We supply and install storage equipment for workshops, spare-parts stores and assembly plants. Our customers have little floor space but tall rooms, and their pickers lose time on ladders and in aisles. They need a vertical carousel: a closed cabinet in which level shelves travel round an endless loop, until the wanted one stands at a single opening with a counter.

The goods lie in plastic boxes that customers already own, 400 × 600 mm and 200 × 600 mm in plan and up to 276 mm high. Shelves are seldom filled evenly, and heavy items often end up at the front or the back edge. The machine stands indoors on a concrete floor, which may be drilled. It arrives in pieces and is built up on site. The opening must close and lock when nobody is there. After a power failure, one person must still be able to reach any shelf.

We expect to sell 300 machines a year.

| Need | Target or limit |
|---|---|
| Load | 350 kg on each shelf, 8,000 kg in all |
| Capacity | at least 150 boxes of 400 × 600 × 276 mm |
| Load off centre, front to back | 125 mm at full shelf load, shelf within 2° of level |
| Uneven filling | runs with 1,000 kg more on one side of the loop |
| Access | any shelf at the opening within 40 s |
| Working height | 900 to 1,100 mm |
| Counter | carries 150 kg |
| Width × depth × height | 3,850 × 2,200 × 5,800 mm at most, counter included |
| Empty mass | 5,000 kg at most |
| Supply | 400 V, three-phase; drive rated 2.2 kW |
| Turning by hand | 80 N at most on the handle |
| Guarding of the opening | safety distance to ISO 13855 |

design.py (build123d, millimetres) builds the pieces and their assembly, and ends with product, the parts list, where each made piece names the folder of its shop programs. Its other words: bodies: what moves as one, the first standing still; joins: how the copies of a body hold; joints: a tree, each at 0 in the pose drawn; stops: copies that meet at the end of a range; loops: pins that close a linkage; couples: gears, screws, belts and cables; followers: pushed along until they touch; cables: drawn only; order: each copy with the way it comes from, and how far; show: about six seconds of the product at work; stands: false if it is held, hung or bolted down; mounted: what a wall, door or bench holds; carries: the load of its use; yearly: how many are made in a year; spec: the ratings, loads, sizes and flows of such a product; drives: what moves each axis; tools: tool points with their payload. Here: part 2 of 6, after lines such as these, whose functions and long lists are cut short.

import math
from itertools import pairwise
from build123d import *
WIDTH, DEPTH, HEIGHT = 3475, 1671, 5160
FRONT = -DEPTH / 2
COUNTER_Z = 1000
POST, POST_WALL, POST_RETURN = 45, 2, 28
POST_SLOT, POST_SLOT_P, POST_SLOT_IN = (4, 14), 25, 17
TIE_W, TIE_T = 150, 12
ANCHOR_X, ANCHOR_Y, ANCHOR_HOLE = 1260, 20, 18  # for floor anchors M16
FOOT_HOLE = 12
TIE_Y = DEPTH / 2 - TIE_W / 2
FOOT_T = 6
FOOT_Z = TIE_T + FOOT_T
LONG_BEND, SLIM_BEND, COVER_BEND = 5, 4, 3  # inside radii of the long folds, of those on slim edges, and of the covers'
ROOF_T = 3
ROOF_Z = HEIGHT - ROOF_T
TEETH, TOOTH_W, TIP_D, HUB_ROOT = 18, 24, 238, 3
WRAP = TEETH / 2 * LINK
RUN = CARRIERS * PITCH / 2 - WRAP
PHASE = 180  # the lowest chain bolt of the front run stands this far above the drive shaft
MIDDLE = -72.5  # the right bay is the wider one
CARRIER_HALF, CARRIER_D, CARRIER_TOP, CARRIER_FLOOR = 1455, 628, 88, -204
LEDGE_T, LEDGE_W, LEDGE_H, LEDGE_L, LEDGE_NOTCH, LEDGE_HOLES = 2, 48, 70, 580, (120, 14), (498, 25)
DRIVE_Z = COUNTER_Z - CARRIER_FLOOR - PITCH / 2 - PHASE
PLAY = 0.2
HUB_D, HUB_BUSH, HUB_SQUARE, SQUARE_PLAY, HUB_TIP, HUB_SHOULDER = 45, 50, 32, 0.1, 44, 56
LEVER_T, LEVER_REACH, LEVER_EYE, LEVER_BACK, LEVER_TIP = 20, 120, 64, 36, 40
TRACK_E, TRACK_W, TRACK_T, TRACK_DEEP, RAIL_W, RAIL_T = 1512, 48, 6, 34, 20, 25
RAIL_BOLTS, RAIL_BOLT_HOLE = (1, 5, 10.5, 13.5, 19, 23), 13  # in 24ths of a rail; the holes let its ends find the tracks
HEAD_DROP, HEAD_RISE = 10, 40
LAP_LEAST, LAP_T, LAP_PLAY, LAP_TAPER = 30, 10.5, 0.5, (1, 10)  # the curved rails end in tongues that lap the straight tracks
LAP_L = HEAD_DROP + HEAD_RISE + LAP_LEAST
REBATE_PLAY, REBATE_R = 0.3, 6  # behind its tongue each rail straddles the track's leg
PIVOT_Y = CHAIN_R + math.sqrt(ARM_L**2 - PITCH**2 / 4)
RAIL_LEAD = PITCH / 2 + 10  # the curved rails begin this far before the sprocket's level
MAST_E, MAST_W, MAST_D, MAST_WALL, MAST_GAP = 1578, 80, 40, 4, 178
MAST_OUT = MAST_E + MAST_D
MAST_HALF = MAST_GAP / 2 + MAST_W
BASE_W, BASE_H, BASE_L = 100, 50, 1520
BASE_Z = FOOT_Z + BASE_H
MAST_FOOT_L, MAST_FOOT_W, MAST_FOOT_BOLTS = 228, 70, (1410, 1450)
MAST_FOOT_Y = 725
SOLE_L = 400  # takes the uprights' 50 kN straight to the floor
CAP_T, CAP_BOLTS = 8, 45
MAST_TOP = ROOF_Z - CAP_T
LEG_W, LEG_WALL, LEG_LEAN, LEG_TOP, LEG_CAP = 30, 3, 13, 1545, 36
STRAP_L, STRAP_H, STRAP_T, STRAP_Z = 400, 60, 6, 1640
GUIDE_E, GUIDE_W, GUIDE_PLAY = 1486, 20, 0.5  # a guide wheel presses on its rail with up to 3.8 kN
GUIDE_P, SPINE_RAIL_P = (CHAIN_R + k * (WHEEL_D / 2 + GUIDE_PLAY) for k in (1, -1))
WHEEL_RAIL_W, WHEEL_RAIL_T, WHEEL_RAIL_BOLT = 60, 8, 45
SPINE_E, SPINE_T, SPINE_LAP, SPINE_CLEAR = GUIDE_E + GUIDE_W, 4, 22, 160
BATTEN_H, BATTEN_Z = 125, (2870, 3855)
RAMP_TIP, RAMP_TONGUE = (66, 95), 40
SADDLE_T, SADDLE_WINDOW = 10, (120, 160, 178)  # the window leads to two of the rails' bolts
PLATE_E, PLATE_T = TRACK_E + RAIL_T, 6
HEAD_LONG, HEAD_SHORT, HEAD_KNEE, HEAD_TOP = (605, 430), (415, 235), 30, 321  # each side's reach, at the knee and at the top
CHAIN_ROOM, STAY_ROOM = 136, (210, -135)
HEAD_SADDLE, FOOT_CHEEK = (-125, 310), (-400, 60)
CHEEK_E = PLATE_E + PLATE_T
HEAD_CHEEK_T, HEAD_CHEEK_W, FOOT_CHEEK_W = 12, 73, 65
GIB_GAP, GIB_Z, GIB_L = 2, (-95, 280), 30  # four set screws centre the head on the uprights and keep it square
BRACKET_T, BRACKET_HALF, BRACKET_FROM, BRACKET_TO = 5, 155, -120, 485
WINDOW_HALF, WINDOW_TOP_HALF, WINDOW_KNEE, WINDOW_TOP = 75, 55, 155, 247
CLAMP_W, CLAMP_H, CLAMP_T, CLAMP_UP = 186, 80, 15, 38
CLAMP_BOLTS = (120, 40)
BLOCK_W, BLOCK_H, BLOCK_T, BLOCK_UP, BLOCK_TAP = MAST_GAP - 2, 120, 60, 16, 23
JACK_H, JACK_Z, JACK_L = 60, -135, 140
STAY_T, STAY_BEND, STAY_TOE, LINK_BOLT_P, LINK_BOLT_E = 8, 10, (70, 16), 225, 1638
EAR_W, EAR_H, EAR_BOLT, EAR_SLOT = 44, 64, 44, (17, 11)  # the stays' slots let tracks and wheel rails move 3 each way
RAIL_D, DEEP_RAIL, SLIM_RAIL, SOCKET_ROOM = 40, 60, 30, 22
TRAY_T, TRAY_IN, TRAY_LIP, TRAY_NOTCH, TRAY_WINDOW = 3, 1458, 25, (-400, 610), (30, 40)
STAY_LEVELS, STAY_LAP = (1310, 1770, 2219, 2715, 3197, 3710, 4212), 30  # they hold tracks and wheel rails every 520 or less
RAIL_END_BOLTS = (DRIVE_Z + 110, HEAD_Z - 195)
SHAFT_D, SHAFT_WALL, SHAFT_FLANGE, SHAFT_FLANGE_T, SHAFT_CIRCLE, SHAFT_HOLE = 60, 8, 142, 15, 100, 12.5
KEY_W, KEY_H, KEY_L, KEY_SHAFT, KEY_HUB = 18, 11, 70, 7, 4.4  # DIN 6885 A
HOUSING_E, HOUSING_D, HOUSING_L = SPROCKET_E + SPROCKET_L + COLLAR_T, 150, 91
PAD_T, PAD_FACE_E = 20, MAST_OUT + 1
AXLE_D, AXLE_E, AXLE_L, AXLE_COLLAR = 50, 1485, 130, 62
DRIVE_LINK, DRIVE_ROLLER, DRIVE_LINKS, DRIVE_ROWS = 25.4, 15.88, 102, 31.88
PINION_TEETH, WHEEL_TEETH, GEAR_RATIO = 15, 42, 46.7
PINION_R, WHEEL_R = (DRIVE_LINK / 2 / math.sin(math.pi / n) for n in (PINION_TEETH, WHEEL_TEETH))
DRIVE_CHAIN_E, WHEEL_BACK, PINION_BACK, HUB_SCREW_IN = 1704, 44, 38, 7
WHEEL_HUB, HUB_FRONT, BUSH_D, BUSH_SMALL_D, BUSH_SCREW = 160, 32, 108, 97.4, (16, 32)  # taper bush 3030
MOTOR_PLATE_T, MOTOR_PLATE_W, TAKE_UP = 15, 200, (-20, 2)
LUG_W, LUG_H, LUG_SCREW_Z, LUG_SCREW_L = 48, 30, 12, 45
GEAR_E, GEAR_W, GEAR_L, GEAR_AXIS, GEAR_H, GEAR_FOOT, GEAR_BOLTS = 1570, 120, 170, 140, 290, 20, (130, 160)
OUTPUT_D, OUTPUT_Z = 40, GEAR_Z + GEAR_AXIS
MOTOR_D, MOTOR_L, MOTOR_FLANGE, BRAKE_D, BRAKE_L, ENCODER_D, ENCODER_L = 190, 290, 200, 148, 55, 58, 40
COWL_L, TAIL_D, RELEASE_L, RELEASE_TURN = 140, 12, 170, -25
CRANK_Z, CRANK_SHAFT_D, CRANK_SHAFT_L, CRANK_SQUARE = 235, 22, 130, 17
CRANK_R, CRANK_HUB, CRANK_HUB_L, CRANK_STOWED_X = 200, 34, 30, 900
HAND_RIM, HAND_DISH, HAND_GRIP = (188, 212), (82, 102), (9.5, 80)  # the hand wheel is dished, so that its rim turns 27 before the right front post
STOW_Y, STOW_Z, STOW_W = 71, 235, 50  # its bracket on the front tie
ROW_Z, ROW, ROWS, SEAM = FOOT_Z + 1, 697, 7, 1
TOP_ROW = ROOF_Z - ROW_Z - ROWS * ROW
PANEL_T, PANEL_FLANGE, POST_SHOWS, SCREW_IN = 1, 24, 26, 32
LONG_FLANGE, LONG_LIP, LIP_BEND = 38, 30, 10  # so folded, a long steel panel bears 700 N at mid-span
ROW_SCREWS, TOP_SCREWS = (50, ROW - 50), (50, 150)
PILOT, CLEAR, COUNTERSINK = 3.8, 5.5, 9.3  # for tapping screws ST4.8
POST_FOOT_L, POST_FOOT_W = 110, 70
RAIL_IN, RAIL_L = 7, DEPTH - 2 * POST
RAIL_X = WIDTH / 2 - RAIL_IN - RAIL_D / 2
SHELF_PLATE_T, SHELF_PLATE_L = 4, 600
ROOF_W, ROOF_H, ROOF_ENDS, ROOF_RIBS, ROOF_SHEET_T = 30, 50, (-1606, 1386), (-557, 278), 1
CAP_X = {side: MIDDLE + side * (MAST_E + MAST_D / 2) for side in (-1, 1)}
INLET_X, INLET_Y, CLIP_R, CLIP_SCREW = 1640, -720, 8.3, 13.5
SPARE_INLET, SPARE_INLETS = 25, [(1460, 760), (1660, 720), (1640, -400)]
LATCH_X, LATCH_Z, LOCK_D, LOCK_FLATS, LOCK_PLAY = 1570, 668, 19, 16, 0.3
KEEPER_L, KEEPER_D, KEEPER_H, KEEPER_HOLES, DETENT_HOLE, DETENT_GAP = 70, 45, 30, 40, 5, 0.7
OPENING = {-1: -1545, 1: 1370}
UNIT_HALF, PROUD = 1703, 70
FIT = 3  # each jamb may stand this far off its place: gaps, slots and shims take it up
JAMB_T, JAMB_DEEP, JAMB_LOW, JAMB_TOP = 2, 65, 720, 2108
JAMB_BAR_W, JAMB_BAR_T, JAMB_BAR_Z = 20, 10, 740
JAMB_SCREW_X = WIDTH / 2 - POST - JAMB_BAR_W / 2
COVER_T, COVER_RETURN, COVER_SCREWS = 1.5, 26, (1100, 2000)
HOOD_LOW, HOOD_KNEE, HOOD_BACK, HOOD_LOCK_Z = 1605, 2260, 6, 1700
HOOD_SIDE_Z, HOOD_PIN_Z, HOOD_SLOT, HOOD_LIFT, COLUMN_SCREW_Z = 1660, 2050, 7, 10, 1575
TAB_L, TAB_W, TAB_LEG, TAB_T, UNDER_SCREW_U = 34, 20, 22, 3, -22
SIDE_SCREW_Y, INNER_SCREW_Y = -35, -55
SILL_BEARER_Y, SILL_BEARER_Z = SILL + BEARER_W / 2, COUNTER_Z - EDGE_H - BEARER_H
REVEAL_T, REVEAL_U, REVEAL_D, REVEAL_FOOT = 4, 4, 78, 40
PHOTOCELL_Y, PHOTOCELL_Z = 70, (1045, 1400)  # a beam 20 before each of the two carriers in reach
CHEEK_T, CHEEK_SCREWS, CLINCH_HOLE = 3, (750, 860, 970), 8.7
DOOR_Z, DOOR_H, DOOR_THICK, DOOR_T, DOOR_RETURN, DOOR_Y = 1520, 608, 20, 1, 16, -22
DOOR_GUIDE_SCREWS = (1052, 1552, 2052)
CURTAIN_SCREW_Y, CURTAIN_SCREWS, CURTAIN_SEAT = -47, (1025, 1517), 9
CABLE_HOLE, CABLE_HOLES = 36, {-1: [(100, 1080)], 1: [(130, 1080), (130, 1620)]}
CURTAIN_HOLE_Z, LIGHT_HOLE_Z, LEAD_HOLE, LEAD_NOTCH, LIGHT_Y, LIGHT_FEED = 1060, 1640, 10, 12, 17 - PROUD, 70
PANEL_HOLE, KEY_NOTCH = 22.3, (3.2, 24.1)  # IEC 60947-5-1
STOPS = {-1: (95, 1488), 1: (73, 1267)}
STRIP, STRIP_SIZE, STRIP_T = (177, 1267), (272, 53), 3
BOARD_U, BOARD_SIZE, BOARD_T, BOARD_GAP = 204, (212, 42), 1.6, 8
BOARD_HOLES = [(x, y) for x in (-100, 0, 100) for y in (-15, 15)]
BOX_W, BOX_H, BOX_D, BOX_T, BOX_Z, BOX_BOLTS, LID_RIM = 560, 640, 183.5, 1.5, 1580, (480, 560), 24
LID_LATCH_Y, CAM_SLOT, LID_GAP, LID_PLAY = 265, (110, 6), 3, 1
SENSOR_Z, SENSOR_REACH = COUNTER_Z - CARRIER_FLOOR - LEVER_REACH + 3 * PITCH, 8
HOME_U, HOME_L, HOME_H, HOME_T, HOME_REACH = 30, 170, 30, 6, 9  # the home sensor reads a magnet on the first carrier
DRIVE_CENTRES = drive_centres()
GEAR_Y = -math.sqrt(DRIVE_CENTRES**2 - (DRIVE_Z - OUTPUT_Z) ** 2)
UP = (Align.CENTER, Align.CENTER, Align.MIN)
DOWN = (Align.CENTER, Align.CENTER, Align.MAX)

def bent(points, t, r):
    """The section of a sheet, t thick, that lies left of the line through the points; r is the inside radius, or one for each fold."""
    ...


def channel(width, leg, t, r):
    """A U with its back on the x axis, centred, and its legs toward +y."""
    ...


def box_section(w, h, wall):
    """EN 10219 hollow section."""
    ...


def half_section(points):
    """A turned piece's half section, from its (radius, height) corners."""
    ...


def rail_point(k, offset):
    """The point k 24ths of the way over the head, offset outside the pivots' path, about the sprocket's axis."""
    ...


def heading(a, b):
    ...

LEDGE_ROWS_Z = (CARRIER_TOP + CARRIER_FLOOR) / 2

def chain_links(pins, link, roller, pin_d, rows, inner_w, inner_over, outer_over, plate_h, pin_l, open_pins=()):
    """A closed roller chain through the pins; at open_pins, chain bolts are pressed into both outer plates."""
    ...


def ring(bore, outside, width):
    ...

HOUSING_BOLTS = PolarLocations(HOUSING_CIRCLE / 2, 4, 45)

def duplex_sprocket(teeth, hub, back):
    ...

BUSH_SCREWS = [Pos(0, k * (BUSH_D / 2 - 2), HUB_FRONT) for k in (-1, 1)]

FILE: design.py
def bush_cone():
    return turned([(0, -WHEEL_BACK), (BUSH_SMALL_D / 2, -WHEEL_BACK), (BUSH_D / 2, HUB_FRONT), (0, HUB_FRONT)])


def make_chain_wheel():
    with BuildPart() as wheel:
        add(duplex_sprocket(WHEEL_TEETH, WHEEL_HUB, WHEEL_BACK))
        add(bush_cone(), mode=Mode.SUBTRACT)
        with Locations(*BUSH_SCREWS):
            Cylinder(BUSH_SCREW[0] / 2, BUSH_SCREW[1], align=DOWN, mode=Mode.SUBTRACT)
    return wheel.part


def make_taper_bush():
    with BuildPart() as bush:  # its grip alone carries over 2100 N m; the key backs it up
        add(bush_cone())
        Hole(SHAFT_D / 2)
        Box(SHAFT_D / 2 + KEY_HUB, KEY_W, 4 * WHEEL_BACK, align=(Align.MIN, Align.CENTER, Align.CENTER), mode=Mode.SUBTRACT)
        Box(BUSH_D, 2, 4 * WHEEL_BACK, align=(Align.MAX, Align.CENTER, Align.CENTER), mode=Mode.SUBTRACT)
        with Locations(*BUSH_SCREWS):
            Cylinder(BUSH_SCREW[0] / 2, BUSH_SCREW[1], align=DOWN, mode=Mode.SUBTRACT)
    return bush.part


PINION_SCREW = Pos(0, OUTPUT_D / 2 + 8, HUB_SCREW_IN - PINION_BACK) * Rot(X=-90)  # a quarter turn from the keyway, its tip on the shaft


def make_pinion():
    with BuildPart() as pinion:
        add(duplex_sprocket(PINION_TEETH, 92, PINION_BACK))
        Hole(OUTPUT_D / 2)
        Box(OUTPUT_D / 2 + 3.3, 12, 4 * PINION_BACK, align=(Align.MIN, Align.CENTER, Align.CENTER), mode=Mode.SUBTRACT)
        with Locations(PINION_SCREW * Pos(Z=-10)):
            Cylinder(10 / 2, 92, align=UP, mode=Mode.SUBTRACT)
    return pinion.part


SHAFT_TURN = -180 * PHASE / WRAP  # where the lowest chain bolt stands on its sprocket
DRIVE_WAY = heading(Vector(0, DRIVE_Z), Vector(GEAR_Y, OUTPUT_Z))
DRIVE_LEAN = math.degrees(math.asin((WHEEL_R - PINION_R) / DRIVE_CENTRES))
DRIVE_RUN = DRIVE_CENTRES * math.cos(math.radians(DRIVE_LEAN)) / DRIVE_LINK
DRIVE_PHASE = (DRIVE_WAY + 90 - DRIVE_LEAN - SHAFT_TURN) % (360 / WHEEL_TEETH) * WHEEL_TEETH / 360
PINION_WRAP = PINION_TEETH * (0.5 - DRIVE_LEAN / 180)


def drive_pin(s):
    """The pin s links along the drive chain, from where it leaves the chain wheel; the pinion lies on +x."""
    top, pinion = Vector(0, 1).rotate(Axis.Z, -DRIVE_LEAN), Vector(DRIVE_CENTRES, 0)
    under = Vector(top.X, -top.Y)
    if s < DRIVE_RUN:
        return top * WHEEL_R + top.rotate(Axis.Z, -90) * (s * DRIVE_LINK)
    if s < DRIVE_RUN + PINION_WRAP:
        return pinion + top.rotate(Axis.Z, -(s - DRIVE_RUN) * 360 / PINION_TEETH) * PINION_R
    if s < 2 * DRIVE_RUN + PINION_WRAP:
        return pinion + under * PINION_R + under.rotate(Axis.Z, -90) * ((s - DRIVE_RUN - PINION_WRAP) * DRIVE_LINK)
    return under.rotate(Axis.Z, -(s - 2 * DRIVE_RUN - PINION_WRAP) * 360 / WHEEL_TEETH) * WHEEL_R


PINION_TURN = DRIVE_WAY + heading(Vector(DRIVE_CENTRES, 0), drive_pin(math.ceil(DRIVE_RUN) + DRIVE_PHASE))


def make_drive_chain():
    pins = [drive_pin(k + DRIVE_PHASE) for k in range(DRIVE_LINKS)]
    return chain_links(pins, DRIVE_LINK, DRIVE_ROLLER, 8.28, [-DRIVE_ROWS / 2, DRIVE_ROWS / 2], 17.02, 25.45, 63.6, 21.08, 68)


# ---------------------------------------------------------------- gearmotor: x and y as the machine's, z = 0 under its feet

MOTOR_Z = GEAR_H
BRAKE_Z = MOTOR_Z + MOTOR_L
ENCODER_Z = BRAKE_Z + BRAKE_L
COWL_Z, RELEASE_Z = BRAKE_Z - 20, BRAKE_Z + 35
GEAR_OUT, CRANK_IN = Plane.YZ.shift_origin((0, 0, GEAR_AXIS)), Plane.XZ.shift_origin((0, 0, CRANK_Z))


def make_gear_housing():
    with BuildPart() as housing:
        with BuildSketch():
            RectangleRounded(GEAR_BOLTS[1] + 30, GEAR_L, 8)
            with GridLocations(GEAR_BOLTS[1], GEAR_BOLTS[0], 2, 2):
                Circle(13.5 / 2, mode=Mode.SUBTRACT)
        extrude(amount=GEAR_FOOT)
        with BuildSketch(Plane.XY.offset(GEAR_FOOT)):
            RectangleRounded(GEAR_W, GEAR_L, 14)
        extrude(amount=GEAR_H - GEAR_FOOT - 15)
        with BuildSketch(Plane.XY.offset(GEAR_H)):
            Circle(MOTOR_FLANGE / 2)
        extrude(amount=-15)
        with BuildSketch(GEAR_OUT):
            Circle(60)
        extrude(amount=GEAR_W / 2 + 18, both=True)
        with BuildSketch(CRANK_IN):
            Circle(25)
        extrude(amount=GEAR_L / 2 + 10)
        with BuildSketch(CRANK_IN):
            Circle(CRANK_SHAFT_D / 2 + 0.05)
        extrude(amount=GEAR_L, mode=Mode.SUBTRACT)
        with BuildSketch(GEAR_OUT.offset(-GEAR_W / 2)):
            Circle(OUTPUT_D / 2 + 0.05)
        extrude(amount=2 * GEAR_W, mode=Mode.SUBTRACT)
        with Locations((0, 0, GEAR_H)):
            Cylinder(14.05, GEAR_H - GEAR_AXIS - OUTPUT_D / 2, align=DOWN, mode=Mode.SUBTRACT)
    return housing.part


def make_gear_output():
    with BuildPart() as shaft:  # z = 0 is the housing's middle
        with Locations((0, 0, 1 - GEAR_W / 2)):
            Cylinder(OUTPUT_D / 2, DRIVE_CHAIN_E + 33 - GEAR_E + GEAR_W / 2, align=UP)
        with BuildSketch(Plane.YZ.offset(OUTPUT_D / 2 + 3)):
            with Locations((0, DRIVE_CHAIN_E - 3 - GEAR_E)):
                SlotOverall(63, 12, rotation=90)  # DIN 6885 A 12 x 8
        extrude(amount=-8)
    return shaft.part


def make_motor_stator():
    with BuildPart() as stator:
        Cylinder(MOTOR_FLANGE / 2, 14, align=UP)
        Cylinder(MOTOR_D / 2 - 16, MOTOR_L, align=UP)
        with BuildSketch(Plane.XY.offset(30)):
            with PolarLocations(MOTOR_D / 2 - 10, 24):
                Rectangle(20, 4)
        extrude(amount=MOTOR_L - 60)
        with Locations((MOTOR_D / 2 + 5, 0, MOTOR_L - 90)):
            Box(60, 100, 100)  # terminal box
        with Locations((0, 0, 60)):
            Cylinder(49.3, 160, align=UP, mode=Mode.SUBTRACT)
        Hole(14.05)
    return stator.part


def make_motor_rotor():
    with BuildPart() as rotor:
        with Locations((0, 0, GEAR_AXIS + OUTPUT_D / 2 + PLAY - GEAR_H)):
            Cylinder(14, GEAR_H - GEAR_AXIS - OUTPUT_D / 2 - PLAY + MOTOR_L + BRAKE_L, align=UP)
        with Locations((0, 0, 60.5)):
            Cylinder(49, 159, align=UP)
        Cylinder(TAIL_D / 2, ENCODER_Z + ENCODER_L - MOTOR_Z, align=UP)
    return rotor.part


def make_motor_brake():
    with BuildPart() as brake:
        Cylinder(BRAKE_D / 2, BRAKE_L, align=UP)
        with Locations((0, 0, 10)):
            add(ring(BRAKE_D - 20, BRAKE_D, 4), mode=Mode.SUBTRACT)
        Hole(14.05)
    return brake.part


def make_brake_release():
    with BuildPart() as lever:  # a yoke round the brake; held down by hand it frees the hand wheel, and let go it brakes at once
        with Locations((0, 0, -8)):
            add(ring(BRAKE_D, BRAKE_D + 8, 16))
        split(bisect_by=Plane.YZ)
        with BuildSketch(Plane.YZ.offset(BRAKE_D / 2 + 1)):
            Circle(5)
        extrude(amount=RELEASE_L - BRAKE_D / 2)
        with BuildSketch(Plane.YZ.offset(RELEASE_L)):
            Circle(11)
        extrude(amount=11, both=True)
    return lever.part


def make_motor_encoder():
    return ring(TAIL_D + 0.1, ENCODER_D, ENCODER_L)


def make_crank_shaft():
    with BuildPart() as shaft:  # a second input that turns with the motor; z = 0 is the motor's axis
        with Locations((0, 0, 14 + PLAY)):
            Cylinder(CRANK_SHAFT_D / 2, CRANK_SHAFT_L - 14 - PLAY, align=UP)
        with BuildSketch(Plane.XY.offset(CRANK_SHAFT_L)):
            Circle(CRANK_SHAFT_D)
            Rectangle(CRANK_SQUARE - SQUARE_PLAY, CRANK_SQUARE - SQUARE_PLAY, mode=Mode.SUBTRACT)
        extrude(amount=-CRANK_HUB_L, mode=Mode.SUBTRACT)
    return shaft.part


def make_hand_wheel():
    (inner, rim), (back, face), hub = HAND_RIM, HAND_DISH, CRANK_HUB / 2
    behind = [(hub, 10), (150, 40), (inner - 2, back), (rim - 3, back), (rim, back + 3)]
    before = [(rim, face - 3), (rim - 3, face), (inner, face), (inner - 4, back + 5), (146, 44), (hub, 15)]
    with BuildPart() as wheel:  # a closed disc, smooth if it whirls; let go, its grip folds into the dish, as drawn
        add(turned([(0, 0), (hub, 0), *behind, *before, (hub, CRANK_HUB_L), (0, CRANK_HUB_L)]))
        with Locations(Pos(CRANK_R - 10, 0, (back + face) / 2) * Rot(Y=-90)):
            Cylinder(*HAND_GRIP, align=UP)
        Box(CRANK_SQUARE, CRANK_SQUARE, CRANK_HUB_L, align=UP, mode=Mode.SUBTRACT)
    return wheel.part


def make_wheel_bracket():
    with BuildPart() as bracket:  # an angle; its foot is bolted to the front tie, and the hand wheel hangs on its leg
        extrude(Plane.YZ * bent([(STOW_Y, STOW_Z + 20), (STOW_Y, FOOT_T), (-20, FOOT_T)], FOOT_T, FOOT_T), STOW_W / 2, both=True)
        extrude(circles([(0, 0, FOOT_HOLE)]), FOOT_T, mode=Mode.SUBTRACT)
        extrude(Plane.XZ * circles([(0, STOW_Z, 10)]), -2 * STOW_Y, mode=Mode.SUBTRACT)  # M10
    return bracket.part


def make_fan_cowl():
    r, top = MOTOR_D / 2, COWL_L
    with BuildPart() as cowl:
        revolve(half_section([(r - 16, 0), (r, 0), (r, top - 20), (r - 20, top), (0, top), (0, top - 1.5), (r - 21, top - 1.5), (r - 1.5, top - 21), (r - 1.5, 1.5), (r - 16, 1.5)]), Axis.Z)
        with BuildSketch(Plane.XY.offset(top - 10)):
            with PolarLocations(48, 12):
                SlotOverall(40, 8)
        extrude(amount=10, mode=Mode.SUBTRACT)
        with BuildSketch(Plane.YZ.rotated((0, 0, RELEASE_TURN))):
            with Locations((0, RELEASE_Z - COWL_Z - 8)):
                SlotOverall(30, 12, rotation=90)
        extrude(amount=r, mode=Mode.SUBTRACT)
        extrude(Plane.XZ * circles([(0, ENCODER_Z + ENCODER_L / 2 - COWL_Z, 12)]), -r, mode=Mode.SUBTRACT)  # for the encoder's cable
    return cowl.part


# ---------------------------------------------------------------- mast: x runs across the end frame, y up, z out of the machine


def tube(w, h, wall, length):
    with BuildPart() as part:
        extrude(box_section(w, h, wall), length)
    return part.part


def make_upright():
    return tube(MAST_W, MAST_D, MAST_WALL, MAST_TOP - BASE_Z)


def make_mast_base():
    return tube(BASE_W, BASE_H, MAST_WALL, BASE_L)


LEG_L = (LEG_TOP - BASE_Z) / math.cos(math.radians(LEG_LEAN))


def make_mast_leg():
    with BuildPart() as leg:
        extrude(box_section(LEG_W, LEG_W, LEG_WALL), 2 * LEG_L, both=True)
        lean = Vector(-math.tan(math.radians(LEG_LEAN)), 0, 1)
        split(bisect_by=Plane((0, 0, 0), z_dir=lean))
        split(bisect_by=Plane((0, 0, LEG_L), z_dir=lean), keep=Keep.BOTTOM)
    return leg.part


def plate(w, h, t, holes=(), radius=2):
    """A flat rectangle about the origin; holes are (x, y, diameter)."""
    with BuildPart() as part:
        with BuildSketch():
            RectangleRounded(w, h, radius) if radius else Rectangle(w, h)
            for x, y, d in holes:
                with Locations((x, y)):
                    Circle(d / 2, mode=Mode.SUBTRACT)
        extrude(amount=t)
    return part.part


def make_leg_cap():
    return plate(LEG_CAP, LEG_W, STRAP_T, radius=0)


def make_leg_strap():
    return plate(STRAP_L, STRAP_H, STRAP_T)


def make_batten():
    return plate(MAST_GAP, BATTEN_H, STRAP_T, radius=0)


MAST_FOOT_E = MAST_OUT - MAST_FOOT_L / 2


def make_mast_foot():
    return plate(MAST_FOOT_W, MAST_FOOT_L, FOOT_T, [(0, MAST_FOOT_E - e, FOOT_HOLE) for e in MAST_FOOT_BOLTS])


def make_mast_sole():
    return plate(SOLE_L, BASE_W, FOOT_Z)


def make_mast_cap():
    return plate(2 * MAST_HALF, MAST_D, CAP_T, [(side * CAP_BOLTS, 0, 8) for side in (-1, 1)])  # M8


LUG_X = (MOTOR_PLATE_W - LUG_W) / 2
LUG_Y = {k: k * (GEAR_L / 2 + 1 + MOTOR_PLATE_T) + take_up for k, take_up in zip((-1, 1), TAKE_UP)}  # their outer faces


def make_motor_plate():
    with BuildPart() as part:  # about the gear unit's middle
        with BuildSketch():
            with Locations((0, sum(TAKE_UP) / 2)):
                Rectangle(MOTOR_PLATE_W, LUG_Y[1] - LUG_Y[-1])
                with GridLocations(GEAR_BOLTS[1], GEAR_BOLTS[0], 2, 2):
                    SlotCenterToCenter(TAKE_UP[1] - TAKE_UP[0], 13.5, rotation=90, mode=Mode.SUBTRACT)
        extrude(amount=MOTOR_PLATE_T)
    return part.part


def make_motor_lug():
    """Its screw tensions the drive chain and backs the gear unit. In a brake stop the rear one takes 19 kN, and the front one, against slewing, 5."""
    return plate(LUG_W, LUG_H, MOTOR_PLATE_T, [(0, LUG_SCREW_Z - LUG_H / 2, 12)], radius=0)  # M12


SPINE_L = RUN - 2 * SPINE_CLEAR


def make_spine():
    with BuildPart() as spine:
        extrude(Plane.XZ * channel(MAST_GAP, MAST_E + SPINE_LAP - SPINE_E, SPINE_T, 2 * SPINE_T), SPINE_L, dir=(0, 1, 0))
    return spine.part


def make_spine_rail():
    with BuildPart() as rail:  # the guide wheels' inner rail
        Box(GUIDE_W, SPINE_L, GUIDE_W, align=(Align.CENTER, Align.MIN, Align.MIN))
    return rail.part


def make_spine_ramp():
    half, tongue = SPINE_RAIL_P, SPINE_RAIL_P - GUIDE_W - 0.5
    corners = [(RAMP_TIP[0], -RAMP_TIP[1]), (half, -SPINE_CLEAR), (tongue, -SPINE_CLEAR), (tongue, -SPINE_CLEAR - RAMP_TONGUE)]
    with BuildPart() as ramp:  # about the sprocket's axis; it leads the guide wheels onto the spine's rails
        with BuildSketch():
            Polygon(*corners[::-1], *[(-x, y) for x, y in corners], align=None)
            Circle(TIP_D / 2 + 3, mode=Mode.SUBTRACT)
        extrude(amount=GUIDE_W)
    return ramp.part


STAY_BOLTS = [z - STAY_T + EAR_BOLT for z in STAY_LEVELS]


def make_wheel_rail():
    with BuildPart() as rail:  # it runs from the drive shaft's level to the head's; the wheels run on its edge at x = 0
        Box(WHEEL_RAIL_W, RUN, WHEEL_RAIL_T, align=(Align.MIN, Align.MIN, Align.CENTER))
        with Locations(*[(WHEEL_RAIL_BOLT, z - DRIVE_Z) for z in (*STAY_BOLTS, *RAIL_END_BOLTS)]):
            Hole(10 / 2)  # M10
    return rail.part


TRACK_Z, TRACK_L = DRIVE_Z - LEVER_REACH + RAIL_LEAD + HEAD_DROP, RUN - 2 * (RAIL_LEAD + HEAD_DROP)


def make_straight_track():
    with BuildPart() as track:  # S355J2C, which EN 10025-2 lets roll-form to a radius of one thickness
        extrude(Plane.XZ * Rot(Z=180) * channel(TRACK_W + 2 * TRACK_T, TRACK_DEEP, TRACK_T, TRACK_T), TRACK_L, dir=(0, 1, 0))
        with Locations((0, 0, -TRACK_DEEP), (0, TRACK_L, -TRACK_DEEP)):
            Box(2 * TRACK_W, 2 * LAP_L, LAP_T + LAP_PLAY, align=UP, mode=Mode.SUBTRACT)
        with Locations((0, SENSOR_Z - TRACK_Z)):
            Hole(12 / 2)  # M12 x 1
        with Locations(*[(0, z - TRACK_Z) for z in STAY_BOLTS]):
            Hole(10 / 2)  # M10
    return track.part


INNER_RAIL, OUTER_RAIL = -TRACK_W / 2 - RAIL_W, TRACK_W / 2


RAIL_TIP, REBATE_END, REBATE_HALF = -RAIL_LEAD - LAP_L, REBATE_R - RAIL_LEAD, TRACK_W / 2 + TRACK_T + REBATE_PLAY


def rail_blank(offset):
    with BuildPart() as rail:
        with BuildSketch():
            with BuildLine():
                lines = [[rail_point(k, offset + w) for k in range(25)] for w in (0, RAIL_W)]
                for line in lines:
                    for k in range(0, len(line) - 1, 2):
                        ThreePointArc(*line[k : k + 3])
                for a, b in ((line[k] for line in lines) for k in (0, -1)):
                    taper, knee = math.copysign(LAP_TAPER[0], b.X - a.X), RAIL_TIP + LAP_TAPER[1]
                    Polyline(a, (a.X, knee), (a.X + taper, RAIL_TIP), (b.X - taper, RAIL_TIP), (b.X, knee), b)
            make_face()
        extrude(amount=RAIL_T)
    return rail.part


def rail_holes(offset):
    return [(round(p.X, 1), round(p.Y, 1)) for p in (rail_point(k, offset + RAIL_W / 2) for k in RAIL_BOLTS)]


def curved_rail(offset):
    """At a lap the roller has 10.5 of tongue or of track under it, and presses on either with 570 MPa at most."""
    wall = [(REBATE_HALF + LAP_TAPER[0], RAIL_TIP), (REBATE_HALF, RAIL_TIP + LAP_TAPER[1]), (REBATE_HALF, REBATE_END)]
    with BuildSketch() as rebate:
        Polygon(*wall, *[(-x, y) for x, y in wall[::-1]], align=None)
        fillet(rebate.vertices().group_by(Axis.Y)[-1], REBATE_R)
    with BuildPart() as rail:
        add(rail_blank(offset))
        with Locations(*rail_holes(offset)):
            Hole(10 / 2)  # M10
        for side in (-1, 1):
            extrude(Pos(side * PIVOT_Y, 0, LAP_T) * rebate.sketch, RAIL_T, dir=(0, 0, 1), mode=Mode.SUBTRACT)
    return rail.part


def make_inner_rail():
    return curved_rail(INNER_RAIL)


def make_outer_rail():
    return curved_rail(OUTER_RAIL)


def plate_holes(way):
    """The rails' bolts, about the sprocket's axis; way is 1 at the head and -1 at the foot."""
    return [(x + LEVER_REACH, way * y - LEVER_REACH) for offset in (INNER_RAIL, OUTER_RAIL) for x, y in rail_holes(offset)]


def track_plate(corners, way):
    start = corners[0][1]
    with BuildPart() as part:
        with BuildSketch():
            Polygon(*corners, align=None)
            with Locations((0, start)):
                SlotCenterToCenter(2 * abs(start), 2 * CHAIN_ROOM, rotation=90, mode=Mode.SUBTRACT)
            with Locations(*plate_holes(way)):
                Circle(RAIL_BOLT_HOLE / 2, mode=Mode.SUBTRACT)
        extrude(amount=PLATE_T)
    return part.part


def make_head_plate():
    start, (room, top) = -RAIL_LEAD - LEVER_REACH, STAY_ROOM
    long_side, short_side = ([(room, start), (reach, start), (reach, HEAD_KNEE), (crown, HEAD_TOP)] for reach, crown in (HEAD_LONG, HEAD_SHORT))
    return track_plate([*long_side, *[(-x, y) for x, y in short_side[::-1]], (-room, top), (room, top)], 1)


def make_foot_plate():
    start, wide, low = RAIL_LEAD - LEVER_REACH, PIVOT_Y + 55, -LEVER_REACH - 410
    half = [(-wide, start), (-wide, -LEVER_REACH - 120), (-260, low)]
    return track_plate([(x + LEVER_REACH, y) for x, y in [*half, *[(-x, y) for x, y in half[::-1]]]], -1)


SADDLE_H, SADDLE_Z, SADDLE_HALF = HEAD_SADDLE[1] - HEAD_SADDLE[0], sum(HEAD_SADDLE) / 2, MAST_HALF + GIB_GAP
GIB_E = MAST_E + MAST_D / 2


def make_head_saddle():
    with BuildPart() as saddle:  # about the sprocket's axis; it slides on the uprights' inner faces
        with BuildSketch():
            with Locations((0, SADDLE_Z)):
                Rectangle(2 * SADDLE_HALF, SADDLE_H)
            with Locations((0, BLOCK_UP)):
                Rectangle(BLOCK_W + 0.3, BLOCK_H + 0.3, mode=Mode.SUBTRACT)
            with Locations((0, SADDLE_WINDOW[2])):
                RectangleRounded(*SADDLE_WINDOW[:2], SADDLE_T, mode=Mode.SUBTRACT)
        extrude(amount=SADDLE_T)
    return saddle.part


def make_head_cheek():
    return plate(HEAD_CHEEK_W, SADDLE_H, HEAD_CHEEK_T, [(GIB_E - CHEEK_E - HEAD_CHEEK_W / 2, z - SADDLE_Z, 12) for z in GIB_Z])  # M12


def make_foot_cheek():
    return plate(FOOT_CHEEK_W, FOOT_CHEEK[1] - FOOT_CHEEK[0], SADDLE_T)


def make_bearing_pad():
    return plate(MAST_GAP, MAST_GAP, PAD_T, [(0, 0, HOUSING_D + 0.4), *[(at.position.X, at.position.Y, 12) for at in HOUSING_BOLTS]], 3)  # M12


CLAMP_HOLES = [(i * CLAMP_BOLTS[0] / 2, k * CLAMP_BOLTS[1] / 2) for i in (-1, 1) for k in (-1, 1)]
BLOCK_HOLES = [(x, y + CLAMP_UP - BLOCK_UP) for x, y in CLAMP_HOLES]


def make_slide_block():
    with BuildPart() as block:  # it stands on the jack screw, between the uprights, and holds the axle against 3.9 kN m
        Box(BLOCK_W, BLOCK_H, BLOCK_T, align=UP)
        with Locations((0, -BLOCK_UP)):
            Hole(AXLE_D / 2)
        with Locations(*[(x, y, BLOCK_T) for x, y in BLOCK_HOLES]):
            Cylinder(12 / 2, BLOCK_TAP, align=DOWN, mode=Mode.SUBTRACT)  # M12
            Cylinder(10.2 / 2, BLOCK_T, align=DOWN, mode=Mode.SUBTRACT)
    return block.part


def make_head_bracket():
    with BuildPart() as bracket:
        with BuildSketch():
            half = [(WINDOW_TOP_HALF, WINDOW_TOP), (WINDOW_HALF, WINDOW_KNEE), (WINDOW_HALF, BRACKET_FROM), (BRACKET_HALF, BRACKET_FROM), (BRACKET_HALF, BRACKET_TO)]
            Polygon(*half, *[(-x, y) for x, y in half[::-1]], align=None)
        extrude(amount=BRACKET_T)
    return bracket.part


def make_clamp_plate():
    return plate(CLAMP_W, CLAMP_H, CLAMP_T, [(*at, 13.5) for at in CLAMP_HOLES], 6)


def make_jack_block():
    with BuildPart() as block:
        Box(MAST_GAP, MAST_D, JACK_H, align=UP)
        Hole(20 / 2)  # M20
    return block.part


RAIL_EAR, TRACK_EAR_E = (GUIDE_P + WHEEL_RAIL_BOLT, GUIDE_E + WHEEL_RAIL_T), TRACK_E + TRACK_DEEP
EAR_ROOT = STAY_T + STAY_BEND + 2
TOE = [(MAST_HALF, MAST_E), (MAST_HALF - STAY_TOE[0], MAST_E), (MAST_HALF - STAY_TOE[0], MAST_E - STAY_TOE[1])]  # stays and lugs reach round their upright's corner

def stay(track=None, way=1):
    """Lies level on its upright, with a slotted ear for the wheel rail and one for the track at x = track.
    x runs from the mast's middle, and y out of the machine from the upright's inner face; way is the side to which the ears are folded."""
    (rail_x, rail_e), half, ears = RAIL_EAR, EAR_W / 2, [RAIL_EAR]
    corners = [*TOE, (rail_x - half, MAST_E - STAY_TOE[1]), (rail_x - half, rail_e + EAR_ROOT), (rail_x + half, rail_e + EAR_ROOT)]
    if track:  # it is waisted where the mast's leg passes
        ears.append((track, TRACK_EAR_E))
        corners += [(rail_x + half + STAY_T, rail_e + EAR_ROOT), (track - half - STAY_T, TRACK_EAR_E + EAR_ROOT), (track + half, TRACK_EAR_E + EAR_ROOT), (track + half, MAST_E + STAY_LAP)]
        corners += [(PIVOT_Y - LEVER_REACH - STAY_LAP, MAST_E + STAY_LAP), (PIVOT_Y - LEVER_REACH - EAR_W, MAST_E), (MAST_HALF + EAR_W, MAST_E)]
    corners += [(MAST_HALF + STAY_LAP, MAST_E + STAY_LAP), (MAST_HALF, MAST_E + STAY_LAP)]
    with BuildPart() as part:
        with BuildSketch():
            Polygon(*[(x, e - MAST_E) for x, e in corners], align=None)
        extrude(amount=STAY_T)
        for x, e in ears:
            extrude(Plane.YZ.offset(x) * bent([(e - MAST_E, EAR_H), (e - MAST_E, 0), (e - MAST_E + EAR_ROOT, 0)], STAY_T, STAY_BEND), half, both=True)
            with BuildSketch(Plane.XZ.offset(MAST_E - e)):
                with Locations((x, EAR_BOLT)):
                    SlotOverall(*EAR_SLOT)
            extrude(amount=-STAY_T, mode=Mode.SUBTRACT)
        if way < 0:
            mirror(about=Plane.XY.offset(STAY_T / 2), mode=Mode.REPLACE)
    return part.part


def make_long_stay():
    return stay(PIVOT_Y + LEVER_REACH, -1)


def make_short_stay():
    return stay(PIVOT_Y - LEVER_REACH)


def make_rail_stay():
    return stay()


def make_link_lug():
    corners = [*TOE, (LINK_BOLT_P + 20, MAST_E - STAY_TOE[1]), (LINK_BOLT_P + 20, LINK_BOLT_E + 16), (MAST_HALF, LINK_BOLT_E + 16)]
    with BuildPart() as lug:  # the side frame is bolted to it
        with BuildSketch():
            Polygon(*[(x, e - MAST_E) for x, e in corners], align=None)
            with Locations((LINK_BOLT_P, LINK_BOLT_E - MAST_E)):
                Circle(8 / 2, mode=Mode.SUBTRACT)  # M8
        extrude(amount=STAY_T)
    return lug.part


TIE_BOLTS = [MIDDLE + side * e for side in (-1, 1) for e in MAST_FOOT_BOLTS]
POST_BOLT_X, POST_BOLT_Y = WIDTH / 2 - POST - 40, DEPTH / 2 - 52
PANEL_PIN_X, PANEL_PIN_Y = 1200, 12


def make_base_tie():
    inner = TIE_Y - MAST_FOOT_Y
    holes = [*[(x, inner, 10) for x in TIE_BOLTS], *[(side * POST_BOLT_X, TIE_Y - POST_BOLT_Y, 10) for side in (-1, 1)], (CRANK_STOWED_X, 0, 10)]  # M10
    holes += [(side * ANCHOR_X, ANCHOR_Y, ANCHOR_HOLE) for side in (-1, 1)]
    return plate(WIDTH, TIE_W, TIE_T, [*holes, *[(side * PANEL_PIN_X, PANEL_PIN_Y - TIE_W / 2, 8) for side in (-1, 1)]])


# ---------------------------------------------------------------- screws


def hex_bolt(d, length):
    flats, head = {6: (10, 4), 8: (13, 5.3), 10: (16, 6.4), 12: (18, 7.5), 16: (24, 10), 20: (30, 12.5)}[d]
    with BuildPart() as bolt:
        with BuildSketch():
            RegularPolygon(flats / 2, 6, major_radius=False)
        extrude(amount=head)
        Cylinder(d / 2, length, align=DOWN)
    return bolt.part


def flange_bolt(length):
    with BuildPart() as bolt:
        with BuildSketch():
            RegularPolygon(15 / 2, 6, major_radius=False)
        extrude(amount=9.2)
        Cylinder(22.3 / 2, 2, align=UP)
        Cylinder(10 / 2, length, align=DOWN)
    return bolt.part


def cap_screw(d, length):
    with BuildPart() as screw:
        Cylinder({10: 16, 12: 18}[d] / 2, d, align=UP)
        Cylinder(d / 2, length, align=DOWN)
        with BuildSketch(Plane.XY.offset(d)):
            RegularPolygon(d / 2.4, 6, major_radius=False)
        extrude(amount=-d / 2, mode=Mode.SUBTRACT)
    return screw.part


def grub_screw(d, length):
    with BuildPart() as screw:
        revolve(half_section([(0, -length), (0.35 * d, -length), (d / 2, 0.15 * d - length), (d / 2, 0), (0, 0)]), Axis.Z)
        with BuildSketch():
            RegularPolygon(d / 4, 6, major_radius=False)
        extrude(amount=-0.4 * d, mode=Mode.SUBTRACT)
    return screw.part


def dowel_pin(d, length):
    return turned([(0, 0), (0.4 * d, 0), (d / 2, d / 10), (d / 2, length - d / 10), (0.4 * d, length), (0, length)])


def hex_nut(d, flats, height):
    with BuildPart() as nut:
        with BuildSketch():
            RegularPolygon(flats / 2, 6, major_radius=False)
            Circle(d / 2, mode=Mode.SUBTRACT)
        extrude(amount=height)
    return nut.part


def make_lock_nut():
    with BuildPart() as nut:
        add(hex_nut(12, 18, 10.8))
        add(ring(12, 16.9, 14.4))
    return nut.part


def pan_screw(d, length, head_d, head_h):
    with BuildPart() as screw:
        revolve(half_section([(0, -length), (d / 2 - 0.4, -length), (d / 2, 0.4 - length), (d / 2, 0), (head_d / 2, 0), (head_d / 2, 0.55 * head_h), (head_d / 3, head_h), (0, head_h)]), Axis.Z)
        with Locations((0, 0, head_h)):
            Box(0.5 * head_d, 0.2 * d, 0.6 * head_h, align=DOWN, mode=Mode.SUBTRACT)
            Box(0.2 * d, 0.5 * head_d, 0.6 * head_h, align=DOWN, mode=Mode.SUBTRACT)
    return screw.part


def make_guide_screw():
    with BuildPart() as screw:
        revolve(half_section([(0, -13), (2, -13), (2.4, -12.6), (2.4, -2.25), (4.65, 0), (0, 0)]), Axis.Z)
    return screw.part


# ---------------------------------------------------------------- cabinet frame

ROW_LEVELS = [ROW_Z + k * ROW for k in range(ROWS + 1)]
POST_HOLES = [z + dz for z in ROW_LEVELS[:-1] for dz in ROW_SCREWS] + [ROW_LEVELS[-1] + dz for dz in TOP_SCREWS]


def make_post():
    half, length = POST / 2, ROOF_Z - FOOT_Z
    line = [(POST_RETURN - half, half), (-half, half), (-half, -half), (half, -half), (half, POST_RETURN - half)]
    with BuildPart() as post:  # an open profile; its plain outer faces look to -x and -y, and each return has a row of slots
        extrude(bent(line, POST_WALL, LONG_BEND), length, dir=(0, 0, 1))
        for face, way in ((Plane.YZ, 1), (Plane.XZ, -1)):
            with BuildSketch(face.offset(-way * half)):
                with Locations(*[(SCREW_IN - half, z - FOOT_Z) for z in POST_HOLES]):
                    Circle(PILOT / 2)
            extrude(amount=way * POST_WALL, mode=Mode.SUBTRACT)
            with BuildSketch(face.offset(way * half)):
                with Locations((POST_SLOT_IN - half, length / 2)):
                    with GridLocations(0, POST_SLOT_P, 1, length // POST_SLOT_P - 1):
                        Rectangle(*POST_SLOT)
            extrude(amount=-way * POST_WALL, mode=Mode.SUBTRACT)
    return post.part


def make_post_foot():
    return plate(POST_FOOT_L, POST_FOOT_W, FOOT_T, [(POST_BOLT_X - (WIDTH - POST_FOOT_L) / 2, POST_BOLT_Y - (DEPTH - POST_FOOT_W) / 2, FOOT_HOLE)])


def end_rail(height):
    with BuildPart() as rail:
        extrude(box_section(RAIL_D, height, POST_WALL), RAIL_L / 2, both=True)
        with Locations(Plane.XZ):
            with GridLocations(0, 2 * LINK_BOLT_P, 1, 2):
                Hole(9 / 2)
                Cylinder(SOCKET_ROOM / 2, height, align=DOWN, mode=Mode.SUBTRACT)
        with Locations(Plane.YZ):
            with Locations((0, -INLET_Y - CLIP_SCREW)):  # for a clip of the mains cable
                Cylinder(PILOT / 2, RAIL_D, align=DOWN, mode=Mode.SUBTRACT)
    return rail.part


def make_end_rail():
    return end_rail(SLIM_RAIL)


def make_deep_rail():
    return end_rail(DEEP_RAIL)


RAIL_SHELF = (MIDDLE + MAST_OUT + 4, RAIL_X + 14)
MAINS_X = RAIL_X - RAIL_D / 2 - CLIP_R


def make_rail_shelf():
    return plate(RAIL_SHELF[1] - RAIL_SHELF[0], SHELF_PLATE_L, SHELF_PLATE_T, [(MIDDLE + LINK_BOLT_E - sum(RAIL_SHELF) / 2, k * LINK_BOLT_P, 9) for k in (-1, 1)])


def make_rail_tray():
    (neck, outer), half = RAIL_SHELF, RAIL_L / 2 - 1
    with BuildPart() as tray:  # its underside lies on z = 0; the mast and its tracks stand in the notch
        extrude(Plane.XZ * bent([(outer, TRAY_T), (TRAY_IN, TRAY_T), (TRAY_IN, TRAY_T - TRAY_LIP)], TRAY_T, TRAY_T), half, both=True)
        with BuildSketch():
            with Locations((neck, sum(TRAY_NOTCH) / 2)):
                Rectangle(outer - TRAY_IN, TRAY_NOTCH[1] - TRAY_NOTCH[0], align=(Align.MAX, Align.CENTER))
            with Locations((MAINS_X, INLET_Y)):
                RectangleRounded(*TRAY_WINDOW, 8)
            with Locations(*[(MIDDLE + LINK_BOLT_E, k * LINK_BOLT_P) for k in (-1, 1)]):
                Circle(9 / 2)
        extrude(amount=TRAY_LIP, both=True, mode=Mode.SUBTRACT)
    return tray.part


def screwed_tube(w, h, length, pilots):
    """Along z, with pilot holes in its wall at +y."""
    with BuildPart() as part:
        add(tube(w, h, POST_WALL, length))
        extrude(Plane.XZ * circles([(0, z, PILOT) for z in pilots]), -h, mode=Mode.SUBTRACT)
    return part.part


def make_roof_beam():
    return tube(ROOF_H, ROOF_W, POST_WALL, ROOF_ENDS[1] - ROOF_ENDS[0])


def make_roof_end():
    return tube(ROOF_W, ROOF_H, POST_WALL, DEPTH)


def make_roof_sheet():
    return plate(ROOF_ENDS[1] - ROOF_ENDS[0], DEPTH / 2, ROOF_SHEET_T, radius=0)


TOP_PLATE_X = {side: (side * WIDTH / 2 + inner) / 2 for side, inner in zip((-1, 1), ROOF_ENDS)}


def top_plate(side, more=()):
    holes = [*[(x, k * y, 9) for x, y in ((side * RAIL_X, LINK_BOLT_P), (CAP_X[side], CAP_BOLTS)) for k in (-1, 1)], *more]
    return plate(WIDTH - 2 * abs(TOP_PLATE_X[side]), DEPTH, ROOF_T, [(x - TOP_PLATE_X[side], y, d) for x, y, d in holes])


def make_left_top_plate():
    return top_plate(-1)


def make_right_top_plate():
    return top_plate(1, [(INLET_X, INLET_Y, 20.2), *[(*at, SPARE_INLET) for at in SPARE_INLETS]])


# ---------------------------------------------------------------- panels: x along, y into the cabinet, z up


def panel(across, height=ROW - SEAM, screws=ROW_SCREWS):
    """A tray whose face laps the posts and whose flanges lie between them; in the top row its upper edge lies on the roof."""
    edge = [(LONG_FLANGE, 0), (LONG_FLANGE, LONG_LIP)] if across == WIDTH else [(PANEL_FLANGE, 0)]
    t, folded_top, corner = PANEL_T, height != TOP_ROW, LONG_BEND + 2 * PANEL_T
    line = [*[(y, height - z) for y, z in edge[::-1]] * folded_top, (-t, height), (-t, 0), *edge]
    with BuildPart() as tray:
        extrude(Plane.YZ * bent(line, t, [LIP_BEND if y > 0 else LONG_BEND for y, _ in line[1:-1]]), across / 2 - POST - 2.5, both=True)
        with Locations((0, 0, corner)):
            Box(across - 2 * POST_SHOWS, t, height - corner * (1 + folded_top), align=(Align.CENTER, Align.MAX, Align.MIN))
        for z in screws:
            with BuildSketch(Plane.XZ):
                with Locations(*[(side * (across / 2 - SCREW_IN), z) for side in (-1, 1)]):
                    Circle(CLEAR / 2)
            extrude(amount=t, mode=Mode.SUBTRACT)
    return tray.part


def make_rear_panel():
    return panel(WIDTH)


def make_rear_top_panel():
    return panel(WIDTH, TOP_ROW, TOP_SCREWS)


def make_side_panel():
    return panel(DEPTH)


def make_side_top_panel():
    return panel(DEPTH, TOP_ROW, TOP_SCREWS)


BOX_PANEL_SCREWS = [k * ROW + z for k in (0, 1) for z in ROW_SCREWS]


def make_box_panel():
    with BuildPart() as tray:  # two rows high, round the control box's lid
        add(panel(DEPTH, 2 * ROW - SEAM, BOX_PANEL_SCREWS))
        with BuildSketch(Plane.XZ):
            with Locations((0, BOX_Z - ROW_LEVELS[1])):
                RectangleRounded(*[size + 2 * LID_GAP for size in LID_SIZE], LID_GAP)
        extrude(amount=PANEL_T, mode=Mode.SUBTRACT)
    return tray.part


def make_service_panel():
    with BuildPart() as tray:  # it stands on the posts' feet over two pins; unlatched, two ball plungers keep it until it is pulled out and lifted off
        add(panel(WIDTH, ROW, ()))
        extrude(Plane.XZ * lock_holes([(side * LATCH_X, LATCH_Z - FOOT_Z) for side in (-1, 1)]), PANEL_T, mode=Mode.SUBTRACT)
        extrude(Pos(Z=ROW) * circles([(side * LATCH_X, KEEPER_D / 2, DETENT_HOLE) for side in (-1, 1)]), -PANEL_T, mode=Mode.SUBTRACT)
        with BuildSketch():
            with Locations(*[(side * PANEL_PIN_X, PANEL_PIN_Y) for side in (-1, 1)]):
                RectangleRounded(20, 9, 3)
        extrude(amount=PANEL_T, mode=Mode.SUBTRACT)
    return tray.part


# ---------------------------------------------------------------- front unit: the origin is on the floor, under the opening's edge

JAMB_W = {side: UNIT_HALF - abs(x) for side, x in OPENING.items()}
JAMB_SCREWS = (766, 1200, 1640, 2060)
LEAD_HOLES = {-1: [CURTAIN_HOLE_Z], 1: [CURTAIN_HOLE_Z, LIGHT_HOLE_Z]}
SLOPE = [(-PROUD, HOOD_KNEE), (-HOOD_BACK, HOOD_KNEE + PROUD - HOOD_BACK)]
SIDES_TOP = HOOD_KNEE - 6  # the covers' side folds end here, at a relief


def circles(holes):
    with BuildSketch() as sketch:
        for x, y, d in holes:
            with Locations((x, y)):
                Circle(d / 2)
    return sketch.sketch


def lock_holes(points):
    """Double-D holes, in which a barrel can't turn."""
    with BuildSketch() as hole:
        Circle((LOCK_D + LOCK_PLAY) / 2)
        Rectangle(LOCK_FLATS + LOCK_PLAY, 2 * LOCK_D, mode=Mode.INTERSECT)
    with BuildSketch() as sketch:
        with Locations(*points):
            add(hole.sketch)
    return sketch.sketch


def keyed_holes(points):
    """Holes for 22 mm controls, each with a notch for the control's lug."""
    with BuildSketch() as sketch:
        with Locations(*points):
            Circle(PANEL_HOLE / 2)
            Rectangle(KEY_NOTCH[0], KEY_NOTCH[1] - PANEL_HOLE / 2, align=UP[1:])
    return sketch.sketch


def fitting_slots(points):
    """Slots along x for screws of 5, which take up the jambs' place."""
    with BuildSketch() as sketch:
        with Locations(*points):
            RectangleRounded(CLEAR + 2 * FIT, CLEAR, 2.5)
    return sketch.sketch


def jamb(side):
    w = JAMB_W[side]
    inner = [*[(DOOR_Y, z, PILOT) for z in DOOR_GUIDE_SCREWS], *[(CURTAIN_SCREW_Y, z, PILOT) for z in CURTAIN_SCREWS]]
    inner += [(INNER_SCREW_Y, HOOD_PIN_Z, 6), (INNER_SCREW_Y, COLUMN_SCREW_Z, CLEAR), *[(INNER_SCREW_Y + 1, z, LEAD_HOLE) for z in LEAD_HOLES[side]]]
    outer = [*[(SIDE_SCREW_Y, z, CLINCH_HOLE) for z in CHEEK_SCREWS], *[(SIDE_SCREW_Y, z, PILOT) for z in COVER_SCREWS]]
    web = [*[(JAMB_SCREW_X - abs(OPENING[side]), z, 6.6) for z in JAMB_SCREWS], *[(u, z, CABLE_HOLE) for u, z in CABLE_HOLES[side]]]
    with BuildPart() as part:
        extrude(Pos(side * w / 2, 0, JAMB_LOW) * Rot(Z=180) * channel(w, JAMB_DEEP, JAMB_T, SLIM_BEND), JAMB_TOP - JAMB_LOW, dir=(0, 0, 1))
        extrude(Plane.YZ * circles(inner), 2 * JAMB_T, both=True, mode=Mode.SUBTRACT)
        extrude(Plane.YZ.offset(side * w) * circles(outer), 2 * JAMB_T, both=True, mode=Mode.SUBTRACT)
        extrude(Plane.XZ * circles([(side * u, z, d) for u, z, d in web]), JAMB_T, both=True, mode=Mode.SUBTRACT)
    return part.part


def make_jamb_bar():
    with BuildPart() as bar:  # on a front post, flush with its face; it carries a jamb, and so the counter
        Box(JAMB_BAR_W, JAMB_BAR_T, JAMB_TOP - JAMB_BAR_Z, align=(Align.CENTER, Align.MIN, Align.MIN))
        extrude(Plane.XZ * circles([(0, z - JAMB_BAR_Z, 6) for z in JAMB_SCREWS]), -JAMB_BAR_T, mode=Mode.SUBTRACT)  # M6
    return bar.part


def make_left_jamb():
    return jamb(-1)


def make_right_jamb():
    return jamb(1)


def reveal(side):
    t, u, low = REVEAL_T, REVEAL_U + REVEAL_T, SILL_BEARER_Z - REVEAL_T
    line = [(-REVEAL_FOOT, low), (u, low), (u, HOOD_LOW)]
    with BuildPart() as part:  # it lines the opening behind the jamb, and has the sill's bearer on its foot
        extrude(Plane.XZ * bent([(side * u, z) for u, z in line][::side], t, t), REVEAL_D, dir=(0, 1, 0))
        extrude(Plane.YZ * circles([(PHOTOCELL_Y, z, 8) for z in PHOTOCELL_Z]), side * u, mode=Mode.SUBTRACT)  # M8 x 1
        extrude(Pos(Z=low) * fitting_slots([(side * UNDER_SCREW_U, SILL_BEARER_Y)]), t, mode=Mode.SUBTRACT)
    return part.part


def make_left_reveal():
    return reveal(-1)


def make_right_reveal():
    return reveal(1)


def make_hood_tab():
    with BuildPart() as tab:  # an angle; its leg lies on the jamb
        extrude(Plane.XZ * bent([(TAB_L / 2, TAB_T), (-TAB_L / 2, TAB_T), (-TAB_L / 2, TAB_T - TAB_LEG)], TAB_T, TAB_T), TAB_W / 2, both=True)
        extrude(fitting_slots([(-UNDER_SCREW_U - TAB_L / 2, 0)]), TAB_T, mode=Mode.SUBTRACT)
    return tab.part


HOME_MAGNET = (-LEDGE_HOLES[0] / 2, LEDGE_ROWS_Z + 4 * LEDGE_HOLES[1])  # in the highest front hole of a carrier's end
HOME_Y, HOME_Z = HOME_MAGNET[0] - PIVOT_Y - FRONT, HOME_MAGNET[1] + COUNTER_Z - CARRIER_FLOOR


def make_home_bracket():
    return plate(HOME_L, HOME_H, HOME_T, [(HOME_Y - HOME_L / 2, 0, 12)])  # M12 x 1


def column(side, cut_outs, windows=()):
    w, t, low = JAMB_W[side], COVER_T, COUNTER_Z + 0.5
    line = [(JAMB_T, COVER_RETURN - PROUD), (JAMB_T, -PROUD), (w + t, -PROUD), (w + t, -HOOD_BACK)]
    corner = t + COVER_BEND
    flat, top = (JAMB_T + corner, w + t - corner), (JAMB_T, w - 0.5)
    with BuildPart() as cover:
        extrude(Pos(Z=low) * bent([(side * u, y) for u, y in line][::side], t, COVER_BEND), SIDES_TOP - low, dir=(0, 0, 1))
        with Locations((side * sum(flat) / 2, t / 2 - PROUD, SIDES_TOP)):
            Box(flat[1] - flat[0], t, t, align=UP)
        extrude(Plane.YZ.offset(side * sum(top) / 2) * bent([*SLOPE[::-1], (-PROUD, SIDES_TOP + t)], t, LONG_BEND), (top[1] - top[0]) / 2, both=True)
        with BuildSketch(Plane.YZ.offset(side * (w + t / 2))):  # the side runs up under the slope
            Polygon((corner - PROUD, HOOD_KNEE - 10), (-HOOD_BACK, HOOD_KNEE - 10), SLOPE[1], (corner - PROUD, HOOD_KNEE + corner), align=None)
        extrude(amount=t / 2, both=True)
        with BuildSketch(Plane.XZ.offset(PROUD)):
            add(cut_outs)
            for (u, z), size in windows:
                with Locations((side * u, z)):
                    RectangleRounded(*size, 1)
        extrude(amount=-t, mode=Mode.SUBTRACT)
        with BuildSketch(Plane.YZ):
            add(circles([(INNER_SCREW_Y, COLUMN_SCREW_Z, PILOT)]))
            with Locations(*[(INNER_SCREW_Y + 1 - LEAD_NOTCH / 2, z) for z in (*LEAD_HOLES[side], *CURTAIN_SCREWS)]):
                Rectangle(COVER_RETURN, LEAD_NOTCH, align=(Align.MIN, Align.CENTER))  # the column comes off past leads and screws
        extrude(amount=4 * t, both=True, mode=Mode.SUBTRACT)
        extrude(Plane.YZ.offset(side * w) * circles([(SIDE_SCREW_Y, z, CLEAR) for z in COVER_SCREWS]), 2 * t, both=True, mode=Mode.SUBTRACT)
    return cover.part


def corners_of(centre, size):
    return [(centre[0] + i * size[0] / 2, centre[1] + k * size[1] / 2) for i in (-1, 1) for k in (-1, 1)]


BOARD = (BOARD_U, STRIP[1])
BOARD_POSTS = [(BOARD_U + x, STRIP[1] + y) for x, y in BOARD_HOLES]


def make_left_column():
    return column(-1, [keyed_holes([(-STOPS[-1][0], STOPS[-1][1])])])
